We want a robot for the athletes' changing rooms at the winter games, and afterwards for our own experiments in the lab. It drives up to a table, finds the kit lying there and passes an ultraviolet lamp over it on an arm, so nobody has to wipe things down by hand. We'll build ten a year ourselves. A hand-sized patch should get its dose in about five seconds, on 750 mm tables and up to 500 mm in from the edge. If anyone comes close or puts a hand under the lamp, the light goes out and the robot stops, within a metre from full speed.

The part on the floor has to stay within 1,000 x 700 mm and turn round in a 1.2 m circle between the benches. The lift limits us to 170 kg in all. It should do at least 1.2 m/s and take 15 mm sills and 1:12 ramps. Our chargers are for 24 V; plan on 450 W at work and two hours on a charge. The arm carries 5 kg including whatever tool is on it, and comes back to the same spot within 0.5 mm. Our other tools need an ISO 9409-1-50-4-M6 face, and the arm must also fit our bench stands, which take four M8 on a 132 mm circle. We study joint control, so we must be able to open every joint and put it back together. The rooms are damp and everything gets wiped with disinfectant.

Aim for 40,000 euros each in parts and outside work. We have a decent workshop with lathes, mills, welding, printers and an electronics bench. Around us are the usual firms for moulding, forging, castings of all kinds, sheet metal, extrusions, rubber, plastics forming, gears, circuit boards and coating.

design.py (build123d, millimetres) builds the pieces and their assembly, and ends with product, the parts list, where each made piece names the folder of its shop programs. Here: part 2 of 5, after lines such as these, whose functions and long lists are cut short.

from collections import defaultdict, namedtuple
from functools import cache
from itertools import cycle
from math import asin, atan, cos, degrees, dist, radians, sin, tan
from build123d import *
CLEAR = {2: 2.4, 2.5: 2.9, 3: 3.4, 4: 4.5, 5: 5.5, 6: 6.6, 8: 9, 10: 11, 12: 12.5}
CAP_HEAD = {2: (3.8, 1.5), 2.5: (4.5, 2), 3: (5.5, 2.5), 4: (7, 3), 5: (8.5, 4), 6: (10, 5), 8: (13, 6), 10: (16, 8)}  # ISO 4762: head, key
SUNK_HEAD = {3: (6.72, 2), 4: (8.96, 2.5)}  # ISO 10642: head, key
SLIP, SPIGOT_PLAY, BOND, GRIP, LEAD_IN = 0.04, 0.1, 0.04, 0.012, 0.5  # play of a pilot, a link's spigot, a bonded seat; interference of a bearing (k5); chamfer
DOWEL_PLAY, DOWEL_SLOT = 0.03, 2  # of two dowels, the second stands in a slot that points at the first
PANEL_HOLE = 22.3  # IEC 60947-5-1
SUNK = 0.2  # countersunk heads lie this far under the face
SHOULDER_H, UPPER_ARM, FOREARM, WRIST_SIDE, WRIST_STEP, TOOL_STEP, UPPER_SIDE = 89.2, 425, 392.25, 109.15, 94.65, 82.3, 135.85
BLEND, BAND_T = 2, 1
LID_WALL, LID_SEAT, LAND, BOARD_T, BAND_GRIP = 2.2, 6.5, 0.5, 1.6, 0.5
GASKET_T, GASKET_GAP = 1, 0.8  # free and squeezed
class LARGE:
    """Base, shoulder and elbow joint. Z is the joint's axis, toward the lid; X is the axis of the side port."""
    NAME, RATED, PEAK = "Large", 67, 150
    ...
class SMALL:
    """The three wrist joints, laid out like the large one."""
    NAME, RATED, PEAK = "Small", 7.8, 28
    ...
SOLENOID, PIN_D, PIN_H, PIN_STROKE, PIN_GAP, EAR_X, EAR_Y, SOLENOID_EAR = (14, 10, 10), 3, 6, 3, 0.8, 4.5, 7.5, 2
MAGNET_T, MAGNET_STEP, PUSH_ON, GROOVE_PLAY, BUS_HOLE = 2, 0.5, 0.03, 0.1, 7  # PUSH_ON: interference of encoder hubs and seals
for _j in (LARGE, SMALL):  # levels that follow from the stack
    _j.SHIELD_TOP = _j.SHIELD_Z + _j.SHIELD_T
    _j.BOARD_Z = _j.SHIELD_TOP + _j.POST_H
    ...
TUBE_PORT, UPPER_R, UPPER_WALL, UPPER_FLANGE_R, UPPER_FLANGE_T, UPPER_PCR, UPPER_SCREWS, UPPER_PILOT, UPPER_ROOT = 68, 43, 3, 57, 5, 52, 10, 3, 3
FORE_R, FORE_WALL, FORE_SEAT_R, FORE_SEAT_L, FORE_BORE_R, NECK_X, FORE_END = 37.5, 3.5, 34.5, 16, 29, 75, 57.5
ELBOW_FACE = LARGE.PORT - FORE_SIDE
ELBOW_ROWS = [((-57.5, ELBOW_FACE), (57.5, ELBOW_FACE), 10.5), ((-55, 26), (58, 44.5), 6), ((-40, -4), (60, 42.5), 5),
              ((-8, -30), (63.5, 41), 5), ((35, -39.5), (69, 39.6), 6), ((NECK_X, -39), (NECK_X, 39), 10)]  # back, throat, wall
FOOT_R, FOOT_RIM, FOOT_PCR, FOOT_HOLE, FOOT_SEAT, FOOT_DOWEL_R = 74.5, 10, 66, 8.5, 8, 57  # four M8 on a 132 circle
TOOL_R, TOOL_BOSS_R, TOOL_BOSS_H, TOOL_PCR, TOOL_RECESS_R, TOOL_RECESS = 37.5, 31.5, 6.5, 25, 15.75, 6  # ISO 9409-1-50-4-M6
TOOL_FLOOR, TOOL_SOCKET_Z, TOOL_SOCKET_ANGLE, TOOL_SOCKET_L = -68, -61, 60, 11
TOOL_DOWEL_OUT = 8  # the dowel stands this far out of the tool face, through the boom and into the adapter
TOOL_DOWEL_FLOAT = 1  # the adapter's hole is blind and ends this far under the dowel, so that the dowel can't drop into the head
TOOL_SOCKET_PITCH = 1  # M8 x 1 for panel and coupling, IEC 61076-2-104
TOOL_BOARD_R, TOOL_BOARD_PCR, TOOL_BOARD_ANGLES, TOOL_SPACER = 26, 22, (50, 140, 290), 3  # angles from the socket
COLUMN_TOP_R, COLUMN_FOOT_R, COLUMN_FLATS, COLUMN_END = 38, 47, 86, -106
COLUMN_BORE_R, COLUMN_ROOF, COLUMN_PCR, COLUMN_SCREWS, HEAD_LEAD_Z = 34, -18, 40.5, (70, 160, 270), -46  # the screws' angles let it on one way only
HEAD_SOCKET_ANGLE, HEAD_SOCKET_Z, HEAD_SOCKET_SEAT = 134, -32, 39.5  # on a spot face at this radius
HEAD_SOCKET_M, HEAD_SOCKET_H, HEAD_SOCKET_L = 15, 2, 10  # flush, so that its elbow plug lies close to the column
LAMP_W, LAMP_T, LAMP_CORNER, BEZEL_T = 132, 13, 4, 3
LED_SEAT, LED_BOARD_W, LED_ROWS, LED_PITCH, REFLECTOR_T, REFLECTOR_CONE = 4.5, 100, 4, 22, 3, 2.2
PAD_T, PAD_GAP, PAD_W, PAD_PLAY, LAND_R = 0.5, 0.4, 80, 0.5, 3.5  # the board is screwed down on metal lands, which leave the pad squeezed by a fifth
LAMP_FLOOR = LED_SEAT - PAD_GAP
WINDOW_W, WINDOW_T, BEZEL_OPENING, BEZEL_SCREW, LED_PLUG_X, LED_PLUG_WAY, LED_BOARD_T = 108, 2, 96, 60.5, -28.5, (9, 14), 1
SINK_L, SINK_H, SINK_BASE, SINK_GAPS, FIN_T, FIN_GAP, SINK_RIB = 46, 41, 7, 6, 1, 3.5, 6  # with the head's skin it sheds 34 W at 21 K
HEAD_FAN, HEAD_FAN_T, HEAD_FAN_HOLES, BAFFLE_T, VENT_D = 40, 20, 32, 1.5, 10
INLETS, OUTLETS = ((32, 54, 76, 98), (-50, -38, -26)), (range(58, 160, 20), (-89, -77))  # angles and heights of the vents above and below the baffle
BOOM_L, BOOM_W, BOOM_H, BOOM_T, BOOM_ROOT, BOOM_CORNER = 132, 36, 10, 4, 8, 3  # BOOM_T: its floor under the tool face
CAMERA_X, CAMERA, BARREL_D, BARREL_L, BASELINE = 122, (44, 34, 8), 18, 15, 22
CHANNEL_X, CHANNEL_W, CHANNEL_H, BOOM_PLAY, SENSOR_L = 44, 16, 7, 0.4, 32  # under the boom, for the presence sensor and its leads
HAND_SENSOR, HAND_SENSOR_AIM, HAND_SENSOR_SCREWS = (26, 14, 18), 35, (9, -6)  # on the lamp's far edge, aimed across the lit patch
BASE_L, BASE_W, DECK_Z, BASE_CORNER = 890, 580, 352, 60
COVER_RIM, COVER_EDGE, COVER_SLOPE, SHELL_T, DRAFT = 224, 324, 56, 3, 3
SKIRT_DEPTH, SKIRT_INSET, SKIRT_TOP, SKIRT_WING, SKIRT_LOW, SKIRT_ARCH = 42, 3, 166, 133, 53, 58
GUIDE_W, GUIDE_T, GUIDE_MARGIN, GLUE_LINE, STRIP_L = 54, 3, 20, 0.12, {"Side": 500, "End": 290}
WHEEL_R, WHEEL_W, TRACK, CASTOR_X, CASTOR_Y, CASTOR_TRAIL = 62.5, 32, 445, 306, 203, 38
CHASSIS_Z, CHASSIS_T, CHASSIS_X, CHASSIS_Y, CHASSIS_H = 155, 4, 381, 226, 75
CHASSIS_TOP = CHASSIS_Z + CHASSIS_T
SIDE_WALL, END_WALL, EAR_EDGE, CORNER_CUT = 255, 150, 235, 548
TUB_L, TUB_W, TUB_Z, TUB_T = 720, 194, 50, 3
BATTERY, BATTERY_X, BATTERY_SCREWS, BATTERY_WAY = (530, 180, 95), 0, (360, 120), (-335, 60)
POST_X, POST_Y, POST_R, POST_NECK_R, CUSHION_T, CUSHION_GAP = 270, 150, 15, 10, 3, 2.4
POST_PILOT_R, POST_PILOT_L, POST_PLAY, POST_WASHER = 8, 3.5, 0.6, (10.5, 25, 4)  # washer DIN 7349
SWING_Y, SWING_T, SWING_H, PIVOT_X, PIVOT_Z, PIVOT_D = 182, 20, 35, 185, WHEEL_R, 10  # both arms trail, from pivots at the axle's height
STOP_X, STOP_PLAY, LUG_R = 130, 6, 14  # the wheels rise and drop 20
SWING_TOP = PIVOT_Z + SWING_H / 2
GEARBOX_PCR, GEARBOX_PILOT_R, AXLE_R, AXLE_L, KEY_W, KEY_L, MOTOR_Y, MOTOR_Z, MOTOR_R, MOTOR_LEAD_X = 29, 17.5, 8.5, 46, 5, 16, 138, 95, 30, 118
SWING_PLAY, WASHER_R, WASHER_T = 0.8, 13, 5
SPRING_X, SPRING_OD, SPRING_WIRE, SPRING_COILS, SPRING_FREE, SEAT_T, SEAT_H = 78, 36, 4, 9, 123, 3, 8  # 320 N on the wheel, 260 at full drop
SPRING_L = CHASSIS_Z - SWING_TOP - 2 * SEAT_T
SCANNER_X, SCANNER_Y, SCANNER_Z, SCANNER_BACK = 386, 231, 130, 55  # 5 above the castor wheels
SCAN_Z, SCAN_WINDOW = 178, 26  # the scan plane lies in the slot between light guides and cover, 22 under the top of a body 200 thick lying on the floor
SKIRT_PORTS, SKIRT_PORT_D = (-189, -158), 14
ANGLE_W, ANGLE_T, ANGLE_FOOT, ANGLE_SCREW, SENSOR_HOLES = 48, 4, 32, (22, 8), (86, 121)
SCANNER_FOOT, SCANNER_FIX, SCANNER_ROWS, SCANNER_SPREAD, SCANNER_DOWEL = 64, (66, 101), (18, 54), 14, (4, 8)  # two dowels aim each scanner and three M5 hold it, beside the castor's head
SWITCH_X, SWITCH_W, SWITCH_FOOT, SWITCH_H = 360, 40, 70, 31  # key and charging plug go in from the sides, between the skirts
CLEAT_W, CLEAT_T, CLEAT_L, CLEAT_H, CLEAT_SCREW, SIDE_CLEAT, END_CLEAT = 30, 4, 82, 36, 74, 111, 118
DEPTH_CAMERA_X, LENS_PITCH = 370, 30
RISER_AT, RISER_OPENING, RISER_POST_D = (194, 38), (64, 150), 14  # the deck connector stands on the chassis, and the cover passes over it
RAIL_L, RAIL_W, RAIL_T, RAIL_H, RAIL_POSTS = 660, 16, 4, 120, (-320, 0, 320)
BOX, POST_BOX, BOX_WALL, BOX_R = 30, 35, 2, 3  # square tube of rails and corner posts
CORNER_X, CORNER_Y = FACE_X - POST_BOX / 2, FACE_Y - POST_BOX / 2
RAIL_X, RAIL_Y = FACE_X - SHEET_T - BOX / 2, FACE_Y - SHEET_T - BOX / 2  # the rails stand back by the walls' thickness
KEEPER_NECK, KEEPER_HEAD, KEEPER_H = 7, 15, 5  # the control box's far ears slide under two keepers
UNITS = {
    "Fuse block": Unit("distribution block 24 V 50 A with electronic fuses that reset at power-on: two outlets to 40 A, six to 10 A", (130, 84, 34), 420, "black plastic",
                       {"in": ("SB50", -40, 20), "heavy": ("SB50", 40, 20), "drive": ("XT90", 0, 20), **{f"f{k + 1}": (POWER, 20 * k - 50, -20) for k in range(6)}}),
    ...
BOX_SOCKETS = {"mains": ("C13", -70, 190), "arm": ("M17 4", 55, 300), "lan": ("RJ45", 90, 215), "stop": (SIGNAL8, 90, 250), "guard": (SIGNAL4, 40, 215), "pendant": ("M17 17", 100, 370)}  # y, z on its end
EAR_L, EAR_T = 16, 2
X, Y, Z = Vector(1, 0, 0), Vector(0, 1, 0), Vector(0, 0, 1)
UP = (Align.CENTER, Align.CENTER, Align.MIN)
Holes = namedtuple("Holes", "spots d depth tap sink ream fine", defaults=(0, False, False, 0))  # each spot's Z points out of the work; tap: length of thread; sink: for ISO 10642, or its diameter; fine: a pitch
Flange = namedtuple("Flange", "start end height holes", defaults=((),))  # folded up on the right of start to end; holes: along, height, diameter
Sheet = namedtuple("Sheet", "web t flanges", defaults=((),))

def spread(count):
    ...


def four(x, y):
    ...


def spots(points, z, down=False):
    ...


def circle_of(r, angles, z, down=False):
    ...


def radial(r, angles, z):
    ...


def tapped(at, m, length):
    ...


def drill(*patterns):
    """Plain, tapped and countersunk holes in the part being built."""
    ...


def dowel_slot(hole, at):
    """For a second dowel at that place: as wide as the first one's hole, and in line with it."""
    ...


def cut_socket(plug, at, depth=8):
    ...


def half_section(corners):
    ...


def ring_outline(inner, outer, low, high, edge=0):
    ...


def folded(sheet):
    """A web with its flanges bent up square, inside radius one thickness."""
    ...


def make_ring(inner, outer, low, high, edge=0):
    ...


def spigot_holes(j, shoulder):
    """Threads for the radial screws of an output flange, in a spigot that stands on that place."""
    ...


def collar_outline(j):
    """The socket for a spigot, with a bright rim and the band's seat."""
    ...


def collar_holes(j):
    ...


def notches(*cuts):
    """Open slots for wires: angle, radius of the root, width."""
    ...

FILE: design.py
def make_magnet_ring(j):
    return make_ring(j.TUBE_R - MAGNET_STEP, j.MAGNET_R, j.TRACK_Z - MAGNET_T, j.TRACK_Z)


def make_brake_solenoid():
    length, width, height = SOLENOID
    with BuildPart() as solenoid:
        Box(length, width, height, align=(Align.MIN, Align.CENTER, Align.MIN))
        with BuildSketch(), Locations((EAR_X, 0)):
            SlotCenterToCenter(2 * EAR_Y, 6, rotation=90)
        extrude(amount=SOLENOID_EAR)
        drill(Holes(spots([(EAR_X, -EAR_Y), (EAR_X, EAR_Y)], SOLENOID_EAR), CLEAR[2.5], SOLENOID_EAR))
        with Locations(Pos(0, 0, PIN_H) * Rot(0, 90, 0)):
            Cylinder(PIN_D / 2 + 0.05, 4, align=UP, mode=Mode.SUBTRACT)
            with Locations((0, 0, 4)):  # the armature's chamber
                Cylinder(2.55, 5 + PIN_STROKE, align=UP, mode=Mode.SUBTRACT)
    return solenoid.part


def make_brake_pin():
    """Drawn pulled in: the brake is released."""
    with BuildPart() as pin:
        with Locations(Pos(0, 0, PIN_H) * Rot(0, 90, 0)):
            Cylinder(PIN_D / 2, 4 + PIN_STROKE, align=UP)
            with Locations((0, 0, 4 + PIN_STROKE)):
                Cylinder(2.5, 5, align=UP)
    return pin.part


# ================================================================ Arm links

def foot_outline():
    shoulder, spigot = SHOULDER_H + LARGE.OUT, LARGE.SPIGOT_R - SPIGOT_PLAY / 2
    top = shoulder + LARGE.SPIGOT_L
    return [(LARGE.SPIGOT_BORE_R, 0, LEAD_IN), (FOOT_R, 0, LEAD_IN), (FOOT_R, FOOT_RIM), (FOOT_R - 4, FOOT_RIM + 3), (LARGE.R, shoulder), (spigot, shoulder),
            (spigot, top, LEAD_IN), (LARGE.SPIGOT_BORE_R, top, LEAD_IN)]


def foot_holes():
    return {"seats": Holes(circle_of(FOOT_PCR, spread(4), FOOT_SEAT + 8), 14, 8), "bolts": Holes(circle_of(FOOT_PCR, spread(4), FOOT_SEAT), FOOT_HOLE, FOOT_SEAT),
            "dowel": Holes(circle_of(FOOT_DOWEL_R, [90], 0, True), 8 + DOWEL_PLAY, 9, ream=True), "spigot": spigot_holes(LARGE, Pos(0, 0, SHOULDER_H + LARGE.OUT))}


def foot_slot():
    return dowel_slot(foot_holes()["dowel"], Pos(0, -FOOT_DOWEL_R))


def make_foot():
    with BuildPart() as foot:
        revolve(half_section(foot_outline()), Axis.Z)
        drill(*foot_holes().values())
        extrude(foot_slot(), foot_holes()["dowel"].depth, mode=Mode.SUBTRACT)
    return foot.part


def upper_tube_spots(z, down=False):
    return circle_of(UPPER_PCR, [k * 360 / UPPER_SCREWS for k in range(UPPER_SCREWS)], z, down)


def upper_tube_outline():
    face, pilot = UPPER_ARM / 2 - TUBE_PORT, LARGE.SPIGOT_BORE_R - SPIGOT_PLAY / 2
    half = [(UPPER_R, face - UPPER_FLANGE_T, UPPER_ROOT), (UPPER_FLANGE_R, face - UPPER_FLANGE_T, LEAD_IN), (UPPER_FLANGE_R, face), (pilot, face),
            (pilot, face + UPPER_PILOT, LEAD_IN), (UPPER_R - UPPER_WALL, face + UPPER_PILOT)]
    return [(r, -z, *edge) for r, z, *edge in half[::-1]] + half


def upper_tube_holes():
    back = UPPER_ARM / 2 - TUBE_PORT - UPPER_FLANGE_T
    return [Holes(upper_tube_spots(z, z > 0), CLEAR[4], UPPER_FLANGE_T) for z in (-back, back)]


def make_upper_tube():
    with BuildPart() as tube:
        revolve(half_section(upper_tube_outline()), Axis.Z)
        drill(*upper_tube_holes())
    return tube.part


def elbow_sections(hollow):
    faces = []
    for back, throat, wall in ELBOW_ROWS:
        a, b = Vector(back[0], 0, back[1]), Vector(throat[0], 0, throat[1])
        with BuildSketch(Plane((a + b) / 2, x_dir=b - a, z_dir=(b - a).cross(Y))) as section:
            Circle((b - a).length / 2 - wall * hollow)
        faces.append(section.sketch.face())
    return faces


def forearm_spigot_holes(shoulder):
    wall = FORE_SEAT_R - FORE_BORE_R + 1
    return Holes([shoulder * at for at in radial(FORE_SEAT_R, spread(SMALL.SCREWS), FORE_SEAT_L / 2)], 3, wall, wall)


def elbow_ends():
    """Shoulder, spigot radius, length and bore radius at the joint and at the forearm."""
    return [(Pos(0, 0, ELBOW_FACE), LARGE.SPIGOT_R - SPIGOT_PLAY / 2, LARGE.SPIGOT_L, LARGE.SPIGOT_BORE_R),
            (Plane.YZ.offset(NECK_X).location, FORE_SEAT_R - SPIGOT_PLAY / 2, FORE_SEAT_L - 0.5, FORE_BORE_R)]


def elbow_holes():
    return [spigot_holes(LARGE, elbow_ends()[0][0]), forearm_spigot_holes(elbow_ends()[1][0])]


def make_elbow():
    with BuildPart() as elbow:
        loft(elbow_sections(False))
        loft(elbow_sections(True), mode=Mode.SUBTRACT)
        for at, r, length, bore in elbow_ends():
            revolve(at * half_section([(bore, 0), (r, 0), (r, length, LEAD_IN), (bore, length)]), at.z_axis)
        drill(*elbow_holes())
    return elbow.part


FORE_L = FOREARM - NECK_X - FORE_END


def forearm_tube_outline():
    bore = FORE_R - FORE_WALL
    return [(FORE_SEAT_R, 0, LEAD_IN), (FORE_R, 0, LEAD_IN), (FORE_R, FORE_L, LEAD_IN), (FORE_SEAT_R, FORE_L, LEAD_IN), (FORE_SEAT_R, FORE_L - FORE_SEAT_L),
            (bore, FORE_L - FORE_SEAT_L - 1), (bore, FORE_SEAT_L + 1), (FORE_SEAT_R, FORE_SEAT_L)]


def forearm_tube_holes():
    return [Holes(radial(FORE_R, spread(SMALL.SCREWS), z), CLEAR[3], 5, sink=True) for z in (FORE_SEAT_L / 2, FORE_L - FORE_SEAT_L / 2)]


def make_forearm_tube():
    with BuildPart() as tube:
        revolve(half_section(forearm_tube_outline()), Axis.Z)
        drill(*forearm_tube_holes())
    return tube.part


def forearm_end_outline():
    j, shoulder, spigot = SMALL, FORE_END - WRIST_STEP, FORE_SEAT_R - SLIP / 2
    top = shoulder + FORE_SEAT_L - 0.5
    return [(FORE_BORE_R, j.WEB, LEAD_IN), *collar_outline(j), (j.COLLAR_R - BAND_T, shoulder), (spigot, shoulder), (spigot, top, LEAD_IN), (FORE_BORE_R, top, LEAD_IN)]


def forearm_end_holes():
    return [collar_holes(SMALL), forearm_spigot_holes(Pos(0, 0, FORE_END - WRIST_STEP))]


def make_forearm_end():
    with BuildPart() as end:
        revolve(half_section(forearm_end_outline()), Axis.Z)
        drill(*forearm_end_holes())
    return end.part


def tool_flange_outline():
    j, face, spigot = SMALL, -TOOL_STEP, SMALL.SPIGOT_R - SLIP / 2
    return [(0, face + TOOL_RECESS), (TOOL_RECESS_R, face + TOOL_RECESS), (TOOL_RECESS_R, face, LEAD_IN), (TOOL_BOSS_R, face, LEAD_IN), (TOOL_BOSS_R, face + TOOL_BOSS_H),
            (TOOL_R, face + TOOL_BOSS_H, 1), (TOOL_R, j.OUT, LEAD_IN), (spigot, j.OUT), (spigot, j.OUT + j.SPIGOT_L, LEAD_IN), (j.SPIGOT_BORE_R, j.OUT + j.SPIGOT_L),
            (j.SPIGOT_BORE_R, TOOL_FLOOR), (0, TOOL_FLOOR)]


def tool_flange_holes():
    return [spigot_holes(SMALL, Pos(0, 0, SMALL.OUT)), tapped(circle_of(TOOL_PCR, spread(4), -TOOL_STEP, True), 6, 8.5),
            Holes(circle_of(TOOL_PCR, [180], -TOOL_STEP, True), 6, 7, ream=True), Holes(radial(TOOL_R, [TOOL_SOCKET_ANGLE], TOOL_SOCKET_Z), 8, TOOL_SOCKET_L, TOOL_SOCKET_L, fine=TOOL_SOCKET_PITCH),
            tapped([Rot(0, 0, TOOL_SOCKET_ANGLE) * at for at in circle_of(TOOL_BOARD_PCR, TOOL_BOARD_ANGLES, TOOL_FLOOR)], 2.5, 8.5)]


def make_tool_flange():
    with BuildPart() as flange:
        revolve(half_section(tool_flange_outline()), Axis.Z)
        drill(*tool_flange_holes())
    return flange.part


def make_tool_socket():
    with BuildPart() as socket:
        revolve(half_section([(0, -TOOL_SOCKET_L), (4, -TOOL_SOCKET_L), (4, 9), (2.8, 9), (2.8, 4), (0, 4)]), Axis.Z)
        with BuildSketch():
            RegularPolygon(5, 6, major_radius=False)
        extrude(amount=3)
    return socket.part


def make_socket_cap():
    return make_revolved((4, 4), (5.5, 4, 0.3), (5.5, 11, 1), (0, 11), (0, 9), (4, 9))


def make_tool_board():
    """X points at the tool socket."""
    with BuildPart() as board:
        Cylinder(TOOL_BOARD_R, BOARD_T, align=UP)
        drill(Holes(circle_of(TOOL_BOARD_PCR, TOOL_BOARD_ANGLES, BOARD_T), 2.7, BOARD_T))
    return board.part


# ================================================================ Lamp head

COLUMN_LEAN = degrees(atan((COLUMN_FOOT_R - COLUMN_TOP_R) / (-BOOM_T - COLUMN_END)))


def on_column(angle, z):
    return Rot(0, 0, angle) * Pos(COLUMN_TOP_R - (z + BOOM_T) * tan(radians(COLUMN_LEAN)), 0, z) * Rot(0, 90 - COLUMN_LEAN, 0)


def head_adapter_outline():
    pilot, seat = TOOL_RECESS_R - SLIP / 2, COLUMN_BORE_R - SPIGOT_PLAY / 2
    return [(0, COLUMN_ROOF), (seat, COLUMN_ROOF, 1), (seat, -BOOM_T), (pilot, -BOOM_T), (pilot, 4, LEAD_IN), (0, 4)]


def column_screws(r):
    return radial(r, COLUMN_SCREWS, (COLUMN_ROOF - BOOM_T) / 2)


def head_adapter_holes():
    t, dowel = -BOOM_T - COLUMN_ROOF, TOOL_DOWEL_OUT - BOOM_T + TOOL_DOWEL_FLOAT
    return [Holes(circle_of(TOOL_PCR, spread(4), -BOOM_T), CLEAR[6], t), Holes(circle_of(TOOL_PCR, [180], -BOOM_T), 6.03, dowel, ream=True), tapped(column_screws(COLUMN_BORE_R), 4, 8)]


def make_head_adapter():
    with BuildPart() as adapter:
        revolve(half_section(head_adapter_outline()), Axis.Z)
        drill(*head_adapter_holes())
    return adapter.part


def column_outline():
    return [(COLUMN_BORE_R, -BOOM_T, LEAD_IN), (COLUMN_BORE_R, COLUMN_END, LEAD_IN), (COLUMN_FOOT_R, COLUMN_END), (COLUMN_TOP_R, -BOOM_T)]


def column_holes():
    vents = [on_column(a, z) for angles, rows in (INLETS, OUTLETS) for z in rows for a in angles]
    return {"adapter": Holes(column_screws(COLUMN_TOP_R + 1.2), CLEAR[4], 7, sink=SUNK_HEAD[4][0] + 2 * (1 + SUNK)),
            "lamp": tapped(circle_of(COLUMN_PCR, spread(4), COLUMN_END, True), 4, 8),
            "seat": Holes(radial(HEAD_SOCKET_SEAT + 2.5, [HEAD_SOCKET_ANGLE], HEAD_SOCKET_Z), 20, 2.5),
            "socket": Holes(radial(HEAD_SOCKET_SEAT, [HEAD_SOCKET_ANGLE], HEAD_SOCKET_Z), HEAD_SOCKET_M, 9, 9),
            "leads": Holes([on_column(0, HEAD_LEAD_Z)], 13, 11), "vents": Holes(vents, VENT_D, 15)}


def make_head_column():
    with BuildPart() as column:
        revolve(half_section(column_outline()), Axis.Z)
        Box(COLUMN_FLATS, LAMP_W, -3 * COLUMN_END, mode=Mode.INTERSECT)
        drill(*column_holes().values())
    return column.part


def rounded_square(width, r, x=0, length=None):
    with BuildSketch() as plan, Locations((x, 0)):
        RectangleRounded(width, length or width, r)
    return plan.sketch


def lamp_pockets():
    """Outline and depth under the lamp body's top: the window's seat, the LED board's, the way for its plug."""
    return [(rounded_square(WINDOW_W + 0.4, 5.5), LAMP_T - WINDOW_T - 2 * GASKET_GAP), (rounded_square(LED_BOARD_W + 1, 5.5), LED_SEAT),
            (rounded_square(LED_PLUG_WAY[0], 3.2, LED_PLUG_X, LED_PLUG_WAY[1]), 0)]


LED_GRID = range(-LED_ROWS // 2, LED_ROWS // 2 + 1)
LED_SCREWS = [(i * LED_PITCH, k * LED_PITCH) for k in LED_GRID for i in LED_GRID if (i + k) % 2 == 0]  # each emitter lies midway between two
LED_LANDS = [p for p in LED_SCREWS if max(map(abs, p)) < PAD_W / 2]
REFLECTOR_SCREWS, THERMISTOR_AT = four(LED_PITCH, 2 * LED_PITCH), (LED_PITCH, 0)


def pad_sketch(inset=0):
    """The thermal pad's recess in the board's seat, round the lands of the inner screws."""
    with BuildSketch() as recess:
        add(rounded_square(PAD_W - 2 * inset, 5.5))
        with Locations(*LED_LANDS):
            Circle(LAND_R + inset, mode=Mode.SUBTRACT)
    return recess.sketch


def hand_sensor_spots(out):
    x, z = HAND_SENSOR_SCREWS
    return [Pos(side * x, LAMP_W / 2 + out, z) * Rot(-90, 0, 0) for side in (-1, 1)]


def bezel_points():
    return [*four(BEZEL_SCREW, BEZEL_SCREW / 2), *four(BEZEL_SCREW / 2, BEZEL_SCREW)]


SINK_SCREWS = [(-HEAD_FAN_HOLES / 2, 0), (HEAD_FAN_HOLES / 2, 0)]


def lamp_body_holes():
    return {"column": Holes(circle_of(COLUMN_PCR, spread(4), -LAMP_FLOOR, True), CLEAR[4], LAMP_FLOOR, sink=True),
            "sink": Holes(spots(SINK_SCREWS, -LAMP_FLOOR, True), CLEAR[3], LAMP_FLOOR, sink=True),
            "board": Holes(spots(LED_SCREWS + REFLECTOR_SCREWS, -LED_SEAT, True), 3, LED_SEAT, LED_SEAT),
            "bezel": tapped(spots(bezel_points(), -LAMP_T, True), 3, 6.5), "sensor": tapped(hand_sensor_spots(0), 3, 7)}


def make_lamp_body():
    with BuildPart() as body:
        extrude(rounded_square(LAMP_W, LAMP_CORNER), -LAMP_T)
        for plan, floor in lamp_pockets():
            extrude(Pos(0, 0, -floor) * plan, -LAMP_T, mode=Mode.SUBTRACT)
        extrude(Pos(0, 0, -LAMP_FLOOR) * pad_sketch(), -LAMP_T, mode=Mode.SUBTRACT)
        drill(*lamp_body_holes().values())
    return body.part


def heat_sink_gaps():
    """Both flanks of each gap. They leave thin fins, and two ribs that take the screws."""
    pitch, outer = FIN_GAP + FIN_T, (HEAD_FAN_HOLES + SINK_RIB + FIN_GAP) / 2
    return [(x + FIN_GAP / 2, x - FIN_GAP / 2) for x in (outer, *[pitch * ((SINK_GAPS - 1) / 2 - k) for k in range(SINK_GAPS)], -outer)]


def heat_sink_section():
    gaps = heat_sink_gaps()
    half = gaps[0][0] + FIN_T
    return [(-half, 0), (half, 0), (half, SINK_H), *[p for a, b in gaps for p in ((a, SINK_H), (a, SINK_BASE), (b, SINK_BASE), (b, SINK_H))], (-half, SINK_H)]


def heat_sink_holes():
    return [tapped(spots(SINK_SCREWS, 0, True), 3, 6), tapped(spots(four(HEAD_FAN_HOLES / 2, HEAD_FAN_HOLES / 2), SINK_H), 3, 9.5)]


def make_heat_sink():
    with BuildPart() as sink:
        with BuildSketch(Plane.XZ):
            Polygon(*heat_sink_section(), align=None)
        extrude(amount=SINK_L / 2, both=True)
        drill(*heat_sink_holes())
    return sink.part


def baffle_sheet():
    """Parts the column, so that the fan draws through the upper vents and blows out of the lower."""
    with BuildSketch() as web:
        Circle(COLUMN_BORE_R - 0.5)
        Circle(HEAD_FAN / 2 - 1.5, mode=Mode.SUBTRACT)
        with Locations(*four(HEAD_FAN_HOLES / 2, HEAD_FAN_HOLES / 2)):
            Circle(CLEAR[3] / 2, mode=Mode.SUBTRACT)
        add(notches((180, -LED_PLUG_X - LED_PLUG_WAY[0] / 2, LED_PLUG_WAY[1])), mode=Mode.SUBTRACT)
    return Sheet(web.sketch, BAFFLE_T)


def make_baffle():
    return folded(baffle_sheet())


def led_points():
    return [(LED_PITCH * (i - (LED_ROWS - 1) / 2), LED_PITCH * (k - (LED_ROWS - 1) / 2)) for k in range(LED_ROWS) for i in range(LED_ROWS)]


def make_led_board():
    with BuildPart() as board:
        extrude(rounded_square(LED_BOARD_W, 6), LED_BOARD_T)
        drill(Holes(spots(LED_SCREWS + REFLECTOR_SCREWS, LED_BOARD_T), 3.2, LED_BOARD_T))
    return board.part


def thermal_pad():
    with BuildSketch() as web:
        add(pad_sketch(PAD_PLAY))
        add(lamp_pockets()[2][0], mode=Mode.SUBTRACT)
    return Sheet(web.sketch, PAD_T)


def make_thermal_pad():
    return folded(thermal_pad())


def reflector_holes():
    return [Holes(spots(led_points(), REFLECTOR_T), 8, REFLECTOR_T), Holes(spots([(LED_PLUG_X, 0), THERMISTOR_AT], REFLECTOR_T), 10.5, REFLECTOR_T),  # over the plug's pins and the thermistor
            Holes(spots(REFLECTOR_SCREWS, REFLECTOR_T), CLEAR[3], REFLECTOR_T, sink=True),  # these hold only the reflector
            Holes(spots(LED_SCREWS, REFLECTOR_T), CAP_HEAD[3][0] + 1.5, REFLECTOR_T)]  # round the heads of the board's screws


def make_reflector():
    with BuildPart() as reflector:
        extrude(rounded_square(LED_BOARD_W, 6), REFLECTOR_T)
        drill(reflector_holes()[0])
        chamfer([e for w in reflector.faces().sort_by(Axis.Z)[-1].inner_wires() for e in w.edges()], REFLECTOR_CONE)
        drill(*reflector_holes()[1:])
    return reflector.part


def window_gasket():
    with BuildSketch() as web:
        RectangleRounded(WINDOW_W, WINDOW_W, 5.5)
        RectangleRounded(LED_BOARD_W + 1, LED_BOARD_W + 1, 5.5, mode=Mode.SUBTRACT)
    return Sheet(web.sketch, GASKET_T)


def make_window_gasket():
    return folded(window_gasket())


def make_window():
    with BuildPart() as window:
        extrude(rounded_square(WINDOW_W, 5.5), WINDOW_T)
    return window.part


def bezel_sheet():
    with BuildSketch() as web:
        RectangleRounded(LAMP_W, LAMP_W, LAMP_CORNER)
        RectangleRounded(BEZEL_OPENING, BEZEL_OPENING, 6, mode=Mode.SUBTRACT)
    return Sheet(web.sketch, BEZEL_T)


def bezel_holes():
    return Holes(spots(bezel_points(), BEZEL_T), CLEAR[3], BEZEL_T, sink=True)


def make_bezel():
    with BuildPart() as bezel:
        extrude(bezel_sheet().web, BEZEL_T)
        drill(bezel_holes())
    return bezel.part


BOOM_TOP, CHANNEL_TOP = BOOM_H - BOOM_T, CHANNEL_H - BOOM_T
CAMERA_SCREWS = [(CAMERA_X, side * (BOOM_W + CHANNEL_W) / 4) for side in (-1, 1)]
SENSOR_SCREWS = [(BOOM_L - 20, 0), (BOOM_L - 8, 0)]


def camera_boom_sketch():
    with BuildSketch() as plan:
        Circle(COLUMN_TOP_R)
        Rectangle(BOOM_L, BOOM_W, align=(Align.MIN, Align.CENTER))
        fillet(plan.vertices().group_by(Axis.X)[-2], BOOM_ROOT)
        fillet(plan.vertices().group_by(Axis.X)[-1], BOOM_CORNER)
    return plan.sketch


def boom_channel_sketch():
    """It runs out at the boom's tip."""
    length = BOOM_L + CHANNEL_W / 2 - CHANNEL_X
    return rounded_square(length, 5.5, CHANNEL_X + length / 2, CHANNEL_W)


def camera_boom_holes():
    return {"flange": Holes(circle_of(TOOL_PCR, (*spread(4), 180), 0), CLEAR[6], BOOM_T),
            "camera": Holes(spots(CAMERA_SCREWS, BOOM_TOP), CLEAR[3], BOOM_H, sink=True),
            "sensor": Holes(spots(SENSOR_SCREWS, BOOM_TOP), CLEAR[3], BOOM_H - CHANNEL_H, sink=True)}


def make_camera_boom():
    """A flat bar whose round end cups the tool flange's boss."""
    with BuildPart() as boom:
        extrude(Pos(0, 0, -BOOM_T) * camera_boom_sketch(), BOOM_H)
        Cylinder(TOOL_BOSS_R + BOOM_PLAY / 2, BOOM_TOP, align=UP, mode=Mode.SUBTRACT)
        chamfer(boom.faces().sort_by(Axis.Z)[-1].inner_wires().edges(), LEAD_IN)
        Hole(TOOL_RECESS_R + 0.5)
        extrude(Pos(0, 0, -BOOM_T) * boom_channel_sketch(), CHANNEL_H, mode=Mode.SUBTRACT)
        drill(*camera_boom_holes().values())
    return boom.part


STEREO_HOLES, PRESENCE_HOLES = Holes(spots(CAMERA_SCREWS, -BOOM_T), 3, 7, 7), Holes(spots(SENSOR_SCREWS, CHANNEL_TOP), 3, 6, 6)
CAMERA_USB = Plane((CAMERA_X - CAMERA[0] / 2, 0, -BOOM_T - CAMERA[2] / 2 - 0.5), x_dir=Y, z_dir=-X).location
SENSOR_SOCKET = Plane((BOOM_L - SENSOR_L, 0, CHANNEL_TOP - CHANNEL_H / 2), x_dir=Y, z_dir=-X).location


def make_stereo_camera():
    low, eyes = -BOOM_T - CAMERA[2], [(CAMERA_X + side * BASELINE / 2, 0) for side in (-1, 1)]
    with BuildPart() as camera:
        extrude(Pos(0, 0, low) * rounded_square(CAMERA[0], 8, CAMERA_X, CAMERA[1]), CAMERA[2])
        with Locations(*spots(eyes, low, True)):
            Cylinder(BARREL_D / 2, BARREL_L, align=UP)
        chamfer(camera.edges().group_by(Axis.Z)[0], 1)
        drill(STEREO_HOLES, Holes(spots(eyes, low - BARREL_L, True), BARREL_D - 5, 1.5))
        cut_socket("JST PH 4", CAMERA_USB, 5)
    return camera.part


def make_head_socket():
    with BuildPart() as socket:
        with BuildSketch():
            Circle(HEAD_SOCKET_M / 2)
        extrude(amount=-HEAD_SOCKET_L)
        Cylinder(9, HEAD_SOCKET_H, align=UP)
        with Locations((0, 0, HEAD_SOCKET_H)):
            Hole(4.2, 10.2)
    return socket.part


def make_presence_sensor():
    """It lies in the boom's channel, and looks out of its tip."""
    with BuildPart() as sensor:
        extrude(Pos(0, 0, CHANNEL_TOP) * rounded_square(SENSOR_L, 1, BOOM_L - SENSOR_L / 2, CHANNEL_W - BOOM_PLAY), BOOM_PLAY / 2 - CHANNEL_H)
        with Locations(Pos(BOOM_L, 0, CHANNEL_TOP - CHANNEL_H / 2) * Rot(0, 90, 0)):
            Cone(2.8, 2, 1.5, align=UP)
        drill(PRESENCE_HOLES)
        cut_socket("JST PH 3", SENSOR_SOCKET, 5)
    return sensor.part


HAND_LENS = Pos(0, (LAMP_W + HAND_SENSOR[1]) / 2, -LAMP_T - BEZEL_T)
HAND_SOCKET = HAND_LENS * Pos(0, 0, HAND_SENSOR[2])


def make_hand_sensor():
    """Its lens stands just under the bezel, so that nothing of the head shades the lit patch."""
    width, depth, height = HAND_SENSOR
    with BuildPart() as sensor:
        extrude(HAND_LENS * rounded_square(width, 1, 0, depth), height)
        with Locations(HAND_LENS * Rot(-HAND_SENSOR_AIM, 0, 0)):
            Cylinder(4, 8)
        drill(Holes(hand_sensor_spots(depth), CLEAR[3], depth))
        cut_socket("JST PH 3", HAND_SOCKET, 5)
    return sensor.part

# ================================================================ Base

HALF_TURNS = [Rot(0, 0, 0), Rot(0, 0, 180)]
SIDES = [Rot(0, 0, a) for a in (0, 90, 180, 270)]  # near, front, far, rear
BASE_UNITS = {"Fuse block": Pos(-150, 78), "Contactor": Pos(-275, -70) * Rot(0, 0, 180), "Motor controller": Pos(-143, -78) * Rot(0, 0, 180),
              "Safety controller": Pos(10, -78) * Rot(0, 0, 180), "Navigation computer": Pos(168, -78) * Rot(0, 0, 180), "Light driver": Pos(-9, 78), "Router": Pos(112, 78)}
SCANNERS = [turn * Pos(SCANNER_X, SCANNER_Y, SCANNER_Z) * Rot(0, 0, 45) for turn in HALF_TURNS]
SENSOR_BRACKETS = [at * Pos(-SCANNER_BACK, 0, CHASSIS_TOP - SCANNER_Z) for at in SCANNERS]
SCANNER_SCREWS = [Pos(-SCANNER_ROWS[0], 0), Pos(-SCANNER_ROWS[1], -SCANNER_SPREAD), Pos(-SCANNER_ROWS[1], SCANNER_SPREAD)]
SCANNER_DOWELS = [Pos(-SCANNER_ROWS[0], -SCANNER_SPREAD), Pos(-SCANNER_ROWS[1], 0)]
CAMERA_BRACKET = Pos(DEPTH_CAMERA_X, 0, CHASSIS_TOP)
SWITCH_BRACKETS = [turn * Pos(-SWITCH_X, CHASSIS_Y, CHASSIS_TOP) * Rot(0, 0, 90) for turn in HALF_TURNS]
ANGLE_SCREWS = [Pos(-ANGLE_SCREW[0], way * ANGLE_SCREW[1]) for way in (-1, 1)]
SWITCH_SCREWS = [Pos(ANGLE_FOOT - SWITCH_FOOT, 0) * at for at in ANGLE_SCREWS]
SKIRTS = [turn * Plane((0, SKIRT_INSET + SKIRT_DEPTH - (BASE_L if k % 2 else BASE_W) / 2, 0), x_dir=X, z_dir=-Y).location for k, turn in enumerate(SIDES)]
CLEATS = [[at * Pos(way * (END_CLEAT if k % 2 else SIDE_CLEAT), CHASSIS_Z, SKIRT_DEPTH - SHELL_T) * Plane((0, 0, 0), x_dir=Z, z_dir=-Y).location for way in (-1, 1)] for k, at in enumerate(SKIRTS)]
HANDS = {"Left": 1, "Right": -1}
SWING_ARMS = {side: Pos(0, hand * (SWING_Y + SWING_T / 2) + SWING_T / 2) * Rot(90, 0, 0) for side, hand in HANDS.items()}
MOTOR_WAYS = [Pos(MOTOR_LEAD_X, hand * (MOTOR_Y + 6)) for hand in HANDS.values()]
BATTERY_WAYS = [turn * Pos(BATTERY_WAY) for turn in HALF_TURNS]  # to the main switch, and to the charging socket
DECK_CONNECTOR = Pos(*RISER_AT, DECK_Z) * Rot(0, 0, 90)


def ear_spots(name):
    length, width, _ = UNITS[name].size
    x = (length + EAR_L) / 2 + 1
    return spots(four(x, width / 2 - 15) if width > 100 else [(-x, 0), (x, 0)], EAR_T)


def kept_ears(name):
    """The ears that are slotted for keepers, since no driver reaches them."""
    return ear_spots(name)[2:] if name == "Arm control box" else []


def flat(at, z):
    return Pos(at.position.X, at.position.Y, z)


def chassis_sheet():
    x, y, relief = CHASSIS_X - 2 * CHASSIS_T, CHASSIS_Y - 2 * CHASSIS_T, CHASSIS_T + 1
    quarter = [(x, CORNER_CUT - x), (CORNER_CUT - EAR_EDGE, EAR_EDGE), (SIDE_WALL + relief, EAR_EDGE), (SIDE_WALL + relief, y - 3), (SIDE_WALL, y - 3), (SIDE_WALL, y)]
    half = quarter + [(-a, b) for a, b in quarter[::-1]]
    with BuildSketch() as web:
        Polygon(*half, *[(-a, -b) for a, b in half], align=None)
        for points, d in ((four(CASTOR_X, CASTOR_Y), CLEAR[12]), (four(POST_X, POST_Y), 2 * POST_PILOT_R + POST_PLAY), (MOTOR_WAYS + BATTERY_WAYS, 40)):
            with Locations(*points):
                Circle(d / 2, mode=Mode.SUBTRACT)
    walls = [((-SIDE_WALL, -y), (SIDE_WALL, -y)), ((x, -END_WALL), (x, END_WALL)), ((SIDE_WALL, y), (-SIDE_WALL, y)), ((-x, END_WALL), (-x, -END_WALL))]
    return Sheet(web.sketch, CHASSIS_T, [Flange(a, b, CHASSIS_H) for a, b in walls])


def chassis_holes():
    """Threads for units, brackets, spring seats and skirts; holes for the cable rail's studs; the scanners' threads and dowels."""
    threads = [*[at * ear for name, at in BASE_UNITS.items() for ear in ear_spots(name)], *[CAMERA_BRACKET * s for s in ANGLE_SCREWS],
               *[at * s for at in SWITCH_BRACKETS for s in SWITCH_SCREWS],
               *[at * Pos(SPRING_X, 0, SWING_T / 2) for at in SWING_ARMS.values()], *[at * Pos(-CLEAT_SCREW, 0) for pair in CLEATS for at in pair]]
    screws, dowels = ([flat(at * s, CHASSIS_T) for at in SENSOR_BRACKETS for s in pattern] for pattern in (SCANNER_SCREWS, SCANNER_DOWELS))
    return [Holes([flat(at, CHASSIS_T) for at in threads], 4, CHASSIS_T, CHASSIS_T), Holes(spots([(x, 0) for x in RAIL_POSTS], CHASSIS_T), 6, CHASSIS_T),
            Holes(screws, 5, CHASSIS_T, CHASSIS_T), Holes(dowels, SCANNER_DOWEL[0] - 0.02, CHASSIS_T, ream=True)]


def make_chassis():
    with BuildPart() as chassis:
        add(folded(chassis_sheet()))
        drill(*chassis_holes())
    return chassis.part


def battery_points():
    return four(BATTERY_SCREWS[0] / 2, BATTERY_SCREWS[1] / 2)


def tub_sheet():
    x, y = TUB_L / 2, TUB_W / 2 - 2 * TUB_T
    with BuildSketch() as web:
        Rectangle(TUB_L, 2 * y)
        with Locations((BATTERY_X, 0)), Locations(*battery_points()):
            Circle(CLEAR[6] / 2, mode=Mode.SUBTRACT)
    return Sheet(web.sketch, TUB_T, [Flange((-x, -y), (x, -y), CHASSIS_Z - TUB_Z), Flange((x, y), (-x, y), CHASSIS_Z - TUB_Z)])


def make_battery_tub():
    return folded(tub_sheet())


def swing_lug_sheet():
    with BuildSketch() as web:
        Polygon((STOP_X - LUG_R, PIVOT_Z - LUG_R), (PIVOT_X + LUG_R, PIVOT_Z - LUG_R), (PIVOT_X + LUG_R, CHASSIS_Z), (STOP_X, CHASSIS_Z), align=None)
        fillet(web.vertices().group_by(Axis.Y)[0], 10)
    return Sheet(web.sketch, CHASSIS_T)


LUG_HOLES = Holes(spots([(PIVOT_X, PIVOT_Z), (STOP_X, PIVOT_Z)], CHASSIS_T), PIVOT_D, CHASSIS_T, ream=True)


def make_swing_lug():
    with BuildPart() as lug:
        add(folded(swing_lug_sheet()))
        drill(LUG_HOLES)
    return lug.part


def swing_arm_sketch():
    pad = GEARBOX_PCR + 5
    half = [(PIVOT_X + LUG_R, SWING_H / 2), (SPRING_X - 22, SWING_H / 2), (pad - 4, pad), (-pad, pad)]
    with BuildSketch() as plan:
        Polygon(*[(x, PIVOT_Z + z) for x, z in half], *[(x, PIVOT_Z - z) for x, z in half[::-1]], align=None)
        fillet(plan.vertices(), 10)
    return plan.sketch


def swing_arm_holes():
    bolts = [Pos(0, WHEEL_R) * at for at in circle_of(GEARBOX_PCR, spread(4), 0, True)]
    return {"bolts": Holes(bolts, CLEAR[6], SWING_T), "pilot": Holes(spots([(0, WHEEL_R)], 0, True), 2 * GEARBOX_PILOT_R, SWING_T),
            "pivot": Holes(spots([(PIVOT_X, PIVOT_Z)], 0, True), PIVOT_D + 2, SWING_T, ream=True),
            "stop": Holes(spots([(STOP_X, PIVOT_Z)], 0, True), PIVOT_D + 2 * STOP_PLAY, SWING_T),
            "seat": tapped([Pos(SPRING_X, SWING_TOP, SWING_T / 2) * Rot(-90, 0, 0)], 4, 10)}


def make_swing_arm():
    with BuildPart() as arm:
        extrude(swing_arm_sketch(), SWING_T, dir=Z)
        drill(*swing_arm_holes().values())
    return arm.part


LUG_SPAN = SWING_T + 2 + SWING_PLAY + 2 * CHASSIS_T  # arm, flanges of its bushes, play, lugs
CLIP_R, CLIP_W, CLIP_Z = 4, 1.05, LUG_SPAN + 0.5  # groove for a DIN 6799 clip 8


def swing_pin_outline():
    r, tip = PIVOT_D / 2 - 0.02, CLIP_Z + 4
    return [(0, -3), (8, -3, LEAD_IN), (8, 0), (r, 0), (r, CLIP_Z), (CLIP_R, CLIP_Z), (CLIP_R, CLIP_Z + CLIP_W), (r, CLIP_Z + CLIP_W), (r, tip, LEAD_IN), (0, tip)]


def make_swing_pin():
    with BuildPart() as pin:
        revolve(half_section(swing_pin_outline()), Axis.Z)
    return pin.part


def spring_seat_outline():
    spigot = SPRING_OD / 2 - SPRING_WIRE - 0.5
    return [(CLEAR[4] / 2, 0), (SPRING_OD / 2 + 1, 0), (SPRING_OD / 2 + 1, SEAT_T, LEAD_IN), (spigot, SEAT_T), (spigot, SEAT_H, 1), (CLEAR[4] / 2, SEAT_H)]


def make_spring_seat():
    with BuildPart() as seat:
        revolve(half_section(spring_seat_outline()), Axis.Z)
    return seat.part


def make_drive_spring():
    return make_ring(SPRING_OD / 2 - SPRING_WIRE, SPRING_OD / 2, 0, SPRING_L)


HUB_Z = (TRACK - WHEEL_W) / 2 - SWING_Y  # the wheel's inner face, from the gearbox's
GEARBOX_HOLES, AXLE_HOLE = Holes(circle_of(GEARBOX_PCR, spread(4), 0), 6, 12, 12), Holes([Pos(0, 0, AXLE_L)], 6, 14, 14)


def make_gearmotor(hand):
    """Z is the axle, Y down. It is sold in both hands, so that each motor points at its arm's pivot."""
    lift, inboard = WHEEL_R - MOTOR_Z, MOTOR_Y - SWING_Y
    with BuildPart() as motor:
        extrude(rounded_square(72, 16, 0, 66), -6)
        with BuildSketch(Plane.XY.offset(-6)), Locations((0, lift / 2)):
            RectangleRounded(72, 66 - lift, 16)
        extrude(amount=-72)
        Cylinder(GEARBOX_PILOT_R - SLIP / 2, 5, align=UP)
        with Locations(Pos(36 * hand, lift, inboard) * Rot(0, 90 * hand, 0)):
            Cylinder(MOTOR_R, 112, align=UP)
            Cylinder(MOTOR_R - 4, 146, align=UP)  # brake and encoder
        drill(GEARBOX_HOLES, Holes([Pos(0, 0, 5)], 20.1, 45))
    return motor.part


def key_place():
    return Pos(AXLE_R - 3, 0, HUB_Z + 2 + KEY_L / 2) * Rot(0, 90, 0)


def make_key():
    with BuildPart() as key:
        with BuildSketch():
            SlotOverall(KEY_L, KEY_W)  # DIN 6885 A
        extrude(amount=KEY_W)
    return key.part


def make_axle():
    with BuildPart() as axle:
        revolve(half_section([(0, -39.9), (10, -39.9), (10, HUB_Z), (AXLE_R - 0.01, HUB_Z), (AXLE_R - 0.01, AXLE_L, LEAD_IN), (0, AXLE_L)]), Axis.Z)
        add(key_place() * make_key(), mode=Mode.SUBTRACT)
        drill(AXLE_HOLE)
    return axle.part


def make_wheel_hub(bore, face, keyed=False):
    rim = WHEEL_R - 12
    with BuildPart() as hub:
        revolve(half_section([(bore, 0), (18, 0), (20, 10), (rim - 7, 10), (rim - 4, 0), (rim, 0), (rim, WHEEL_W), (rim - 4, WHEEL_W), (rim - 7, WHEEL_W - 12),
                              (20, WHEEL_W - 12), (18, face), (bore, face)]), Axis.Z)
        if keyed:
            Box(AXLE_R + 2.3, KEY_W, WHEEL_W, align=(Align.MIN, Align.CENTER, Align.MIN), mode=Mode.SUBTRACT)
    return hub.part


def make_tread(shoulder):
    with BuildPart() as tread:
        revolve(half_section(ring_outline(WHEEL_R - 12, WHEEL_R, 0, WHEEL_W)), Axis.Z)
        fillet(tread.edges().filter_by(GeomType.CIRCLE).group_by(SortBy.RADIUS)[-1], shoulder)
    return tread.part


CASTOR_AXLE = (-CASTOR_TRAIL, WHEEL_R - CHASSIS_Z)


def make_castor_head():
    with BuildPart() as head:
        revolve(half_section([(0, -16), (8, -16), (8, -9), (26, -9), (26, 0, 3), (6, 0), (6, 25, LEAD_IN), (0, 25)]), Axis.Z)
    return head.part


def make_castor_fork():
    x, z = CASTOR_AXLE
    with BuildPart() as fork:
        revolve(half_section([(8.05, -16), (30, -16), (30, -9.1, 2), (8.05, -9.1)]), Axis.Z)
        with BuildSketch(Plane.XZ.offset(WHEEL_W / 2 + 0.2)):
            Polygon((-16, -16), (x - 11, z + 4), (x + 10, z - 6), (22, -16), align=None)
            with Locations(CASTOR_AXLE):
                Circle(13)
        mirror(extrude(amount=4), Plane.XZ)
        with Locations(Pos(x, 0, z) * Rot(90, 0, 0)):
            Cylinder(5, WHEEL_W + 12)
    return fork.part


BATTERY_HOLES = Holes(spots(battery_points(), 0, True), 6, 10, 10)
BATTERY_SOCKET = Plane((-BATTERY[0] / 2, BATTERY_WAY[1], BATTERY[2] / 2), x_dir=Y, z_dir=-X).location  # behind the rear skirt
CHARGE_PORT = HALF_TURNS[1] * BATTERY_SOCKET  # behind the front skirt


def make_battery():
    with BuildPart() as battery:
        Box(*BATTERY, align=UP)
        fillet(battery.edges().filter_by(Axis.X), 5)
        cut_socket("SB50", BATTERY_SOCKET)
        cut_socket("XT60", CHARGE_PORT)
        drill(BATTERY_HOLES)
    return battery.part


POST_H = DECK_Z - CHASSIS_TOP


def deck_post_outline():
    """The frame bears on the neck; a cushion on the shoulder holds the cover up against it. The pilot finds its hole in the chassis."""
    shoulder = POST_H - SHELL_T - CUSHION_GAP
    return [(0, -POST_PILOT_L), (POST_PILOT_R, -POST_PILOT_L, 1.5), (POST_PILOT_R, 0), (POST_R, 0, LEAD_IN), (POST_R, shoulder, LEAD_IN),
            (POST_NECK_R, shoulder), (POST_NECK_R, POST_H, LEAD_IN), (0, POST_H)]


def deck_post_holes():
    return tapped([Pos(0, 0, POST_H), Pos(0, 0, -POST_PILOT_L) * Rot(180, 0, 0)], 10, 23)


def make_deck_post():
    with BuildPart() as post:
        revolve(half_section(deck_post_outline()), Axis.Z)
        drill(deck_post_holes())
    return post.part


CONNECTOR_THREAD = tapped([Pos(0, 0, POST_H)], 4, 12)


def make_connector_post():
    with BuildPart() as post:
        Cylinder(RISER_POST_D / 2, POST_H, align=UP)
        drill(CONNECTOR_THREAD)
    return post.part


def washer_sheet(inner, outer, t):
    with BuildSketch() as web:
        Circle(outer)
        Circle(inner, mode=Mode.SUBTRACT)
    return Sheet(web.sketch, t)


def deck_cushion():
    return washer_sheet(POST_NECK_R + 0.25, POST_R, CUSHION_T)


def make_deck_cushion():
    return folded(deck_cushion())


def wheel_washer():
    return washer_sheet(CLEAR[6] / 2, WASHER_R, WASHER_T)


def make_wheel_washer():
    return folded(wheel_washer())


def angle_sheet(width, t, foot, height, holes, foot_holes):
    """An angle whose upright's outer face stands on x = 0. The foot's holes take M5, or leave room to set it on M4."""
    with BuildSketch() as web:
        with Locations((-2 * t, 0)):
            Rectangle(foot - 2 * t, width, align=(Align.MAX, Align.CENTER))
        fillet(web.vertices().group_by(Axis.X)[0], 4)
        with Locations(*foot_holes):
            Circle(CLEAR[5] / 2, mode=Mode.SUBTRACT)
    return Sheet(web.sketch, t, [Flange((-2 * t, -width / 2), (-2 * t, width / 2), height, [(width / 2, h, d) for h, d in holes])])


def sensor_bracket_sheet():
    return angle_sheet(ANGLE_W, ANGLE_T, SCANNER_FOOT, SCANNER_FIX[1] + 12, [(h, CLEAR[5]) for h in SCANNER_FIX], SCANNER_SCREWS)


SENSOR_DOWEL_HOLE = Holes([flat(SCANNER_DOWELS[0], ANGLE_T)], SCANNER_DOWEL[0] + DOWEL_PLAY, ANGLE_T, ream=True)


def sensor_bracket_slot():
    return dowel_slot(SENSOR_DOWEL_HOLE, SCANNER_DOWELS[1])


def camera_bracket_sheet():
    return angle_sheet(ANGLE_W, ANGLE_T, ANGLE_FOOT, SENSOR_HOLES[1] + 12, [(h, CLEAR[5]) for h in SENSOR_HOLES], ANGLE_SCREWS)


def switch_bracket_sheet():
    return angle_sheet(SWITCH_W, ANGLE_T, SWITCH_FOOT, SWITCH_H + 18, [(SWITCH_H, PANEL_HOLE)], SWITCH_SCREWS)


def skirt_cleat_sheet():
    return angle_sheet(CLEAT_W, CLEAT_T, CLEAT_L, CLEAT_H, [], [(-CLEAT_SCREW, 0)])


def make_sensor_bracket():
    with BuildPart() as bracket:
        add(folded(sensor_bracket_sheet()))
        drill(SENSOR_DOWEL_HOLE)
        extrude(sensor_bracket_slot(), ANGLE_T, mode=Mode.SUBTRACT)
    return bracket.part


def make_camera_bracket():
    return folded(camera_bracket_sheet())


def make_switch_bracket():
    return folded(switch_bracket_sheet())


def make_skirt_cleat():
    return folded(skirt_cleat_sheet())


def back_holes(x, z, heights=SENSOR_HOLES):
    return Holes([Pos(x, 0, z + h) * Rot(0, -90, 0) for h in heights], 5, 9, 9)


SCANNER_HOLES, DEPTH_CAMERA_HOLES = back_holes(-SCANNER_BACK, CHASSIS_TOP - SCANNER_Z, SCANNER_FIX), back_holes(0, 0)
SCANNER_H, HOOD_H, SCANNER_PORTS, LENS_H = 152, 79, (108, 130), sum(SENSOR_HOLES) / 2
DEPTH_CAMERA_USB = Pos(0, -40, LENS_H) * Rot(0, -90, 0)


def make_scanner_body():
    with BuildPart() as body:
        with BuildSketch(Plane.XY.offset(HOOD_H)):
            Circle(50)
            Rectangle(SCANNER_BACK, 100, align=(Align.MAX, Align.CENTER))
        extrude(amount=SCANNER_H - HOOD_H)
        chamfer(body.edges().group_by(Axis.Z)[-1], 3)
        drill(SCANNER_HOLES)
        cut_socket("USB-C", Pos(-SCANNER_BACK, -38, SCANNER_PORTS[1]) * Rot(0, -90, 0))
    return body.part


def make_scanner_hood():
    low, high = (SCAN_Z - SCANNER_Z + way * SCAN_WINDOW / 2 for way in (-1, 1))
    with BuildPart() as hood:
        revolve(half_section([(0, 0), (47, 0, 4), (47, low - 2), (45, low), (41, high), (44, high + 1), (44, HOOD_H), (0, HOOD_H)]), Axis.Z)
    return hood.part


def make_depth_camera():
    with BuildPart() as camera:
        with BuildSketch(Plane.YZ), Locations((0, LENS_H)):
            RectangleRounded(110, 50, 10)
        extrude(amount=64)
        drill(DEPTH_CAMERA_HOLES, Holes([Pos(64, k * LENS_PITCH, LENS_H) * Rot(0, 90, 0) for k in (-1, 0, 1)], 14, 2))
        cut_socket("USB-C", DEPTH_CAMERA_USB)
    return camera.part


def make_panel_device(front):
    """Key switch, socket or push button for a 22 hole; Z = 0 is the panel's back."""
    with BuildPart() as device:
        revolve(half_section([(0, -30), (17, -30, 2), (17, 0), (11, 0), (11, 12, LEAD_IN), (0, 12)]), Axis.Z)
        if front == "key":
            Box(18, 5, 28, align=UP)
        elif front == "button":
            Cylinder(8.5, 14, align=UP)
        else:
            drill(Holes(circle_of(4.5, spread(3), 12), 3.5, 9))
    return device.part


def cable_rail_sheet():
    with BuildSketch() as web:
        RectangleRounded(RAIL_L, RAIL_W, 3)
        with Locations(*[(x, 0) for x in RAIL_POSTS]):
            Circle(CLEAR[6] / 2, mode=Mode.SUBTRACT)
    return Sheet(web.sketch, RAIL_T)


def make_cable_rail():
    return folded(cable_rail_sheet())


def cover_form(inset, below=0):
    """The top cover as a solid, from the rim (or so far below it) to the deck."""
    lean = tan(radians(DRAFT))
    grow = below * lean - inset
    knee = COVER_EDGE - inset * sin(radians(DRAFT + COVER_SLOPE) / 2) / cos(radians(COVER_SLOPE - DRAFT) / 2)
    with BuildPart() as form:
        with BuildSketch(Plane.XY.offset(COVER_RIM - below)):
            RectangleRounded(BASE_L + 2 * grow, BASE_W + 2 * grow, BASE_CORNER + grow)
        extrude(amount=knee - COVER_RIM + below, taper=DRAFT)
        extrude(form.faces().sort_by(Axis.Z)[-1], DECK_Z - inset - knee, taper=COVER_SLOPE)
        for z in (knee, DECK_Z - inset):
            fillet(form.edges().filter_by_position(Axis.Z, z - 0.01, z + 0.01), 12 - inset)
    return form.part


def top_cover_holes():
    lenses = [Pos(BASE_L / 2, k * LENS_PITCH, CHASSIS_TOP + LENS_H) * Rot(0, 90, 0) for k in (-1, 0, 1)]
    return [Holes(spots(four(POST_X, POST_Y), DECK_Z), 2 * POST_NECK_R + 1, 5), Holes(lenses, 22, 9)]


def riser_sketch():
    return Pos(RISER_AT) * rounded_square(RISER_OPENING[0], 10, 0, RISER_OPENING[1])


def make_top_cover():
    with BuildPart() as cover:
        add(cover_form(0))
        add(cover_form(SHELL_T, 1), mode=Mode.SUBTRACT)
        extrude(Pos(0, 0, DECK_Z) * riser_sketch(), -2 * SHELL_T, mode=Mode.SUBTRACT)
        drill(*top_cover_holes())
    return cover.part


def skirt_form(sizes, inset, below=0):
    """A skirt as a solid: Y is the height above the floor, Z points outward from its open side."""
    grow = below * tan(radians(DRAFT)) - inset
    left, right, apron = sizes[0] - grow, sizes[1] + grow, sizes[2] + grow
    top, wing, low = SKIRT_TOP + grow, SKIRT_WING - grow, SKIRT_LOW - grow
    with BuildPart() as form:
        with BuildSketch(Plane.XY.offset(-below)) as rim:
            Polygon((left, top), (left, wing), (-apron, wing), (-apron, low), (apron, low), (apron, wing), (right, wing), (right, top), align=None)
            fillet([v for v in rim.vertices() if dist((abs(v.X), v.Y), (apron, wing)) > 1], 11 + grow)
            for x, tip in ((-apron, left), (apron, right)):
                fillet(rim.vertices().sort_by_distance((x, wing, 0))[0], min(SKIRT_ARCH, abs(tip - x) - 13) - grow)
        extrude(amount=SKIRT_DEPTH - inset + below, taper=DRAFT)
        fillet(form.edges().group_by(Axis.Z)[-1], 6 - inset)
    return form.part


END_SKIRT_HOLES = Holes(spots([(x, (SKIRT_TOP + SKIRT_WING) / 2) for x in SKIRT_PORTS], SKIRT_DEPTH), SKIRT_PORT_D, 5)


def make_skirt(sizes, *holes):
    with BuildPart() as skirt:
        add(skirt_form(sizes, 0))
        add(skirt_form(sizes, SHELL_T, 1), mode=Mode.SUBTRACT)
        drill(*holes)
    return skirt.part


def light_guide_sheet(sizes):
    return Sheet(rounded_square(sizes[1] - sizes[0] - 2 * GUIDE_MARGIN, 8, (sizes[0] + sizes[1]) / 2, GUIDE_W), GUIDE_T)


def make_light_guide(sizes):
    return folded(light_guide_sheet(sizes))


def make_led_strip(length):
    with BuildPart() as strip:
        Box(length, 10, 0.6, align=UP)
        with GridLocations(25, 1, length // 25, 1):
            Box(5, 5, 2, align=UP)
    return strip.part


def socket_places(name):
    """Each socket's plug and place on its unit; Z points out of the mouth."""
    length, _, height = UNITS[name].size
    if name == "Arm control box":
        return {key: (plug, Plane((length / 2, y, z), x_dir=Y, z_dir=X).location) for key, (plug, y, z) in BOX_SOCKETS.items()}
    return {key: (plug, Pos(x, y, height)) for key, (plug, x, y) in UNITS[name].sockets.items()}


def make_unit(name):
    length, width, height = UNITS[name].size
    with BuildPart() as unit:
        Box(length, width, height, align=UP)
        fillet(unit.edges().filter_by(Axis.Z), 3)
        Box(length + 2 * EAR_L, width - 10, EAR_T, align=UP)
        with Locations((0, 0, height / 2)), GridLocations(length / 8, width, 6, 2):  # vents
            Box(length / 20, 3, height / 2, mode=Mode.SUBTRACT)
        for plug, at in socket_places(name).values():
            cut_socket(plug, at)
        drill(Holes(ear_spots(name), CLEAR[4], EAR_T))
        for ear in kept_ears(name):
            with BuildSketch(), Locations(flat(ear, 0) * Pos(0, -EAR_L / 2)):
                SlotCenterToCenter(EAR_L, KEEPER_NECK + 0.4, rotation=90)
            extrude(amount=EAR_T, mode=Mode.SUBTRACT)
    return unit.part


# ================================================================ Cabinet

CABINET_UNITS = {"Arm control box": Pos(-96, -54), "Inverter": Pos(286, -76) * Rot(0, 0, 90), "Vision computer": Pos(-262, 153), "Network switch": Pos(-110, 153),
                 "Safety relay": Pos(10, 153), "Lamp driver": Pos(124, 153), "Guard relay": Pos(268, 78), "Fuse block": Pos(266, 153)}
SIDE_SPAN, END_SPAN, BEARER_L = 2 * CORNER_X - POST_BOX, 2 * CORNER_Y - POST_BOX, 2 * RAIL_Y - BOX
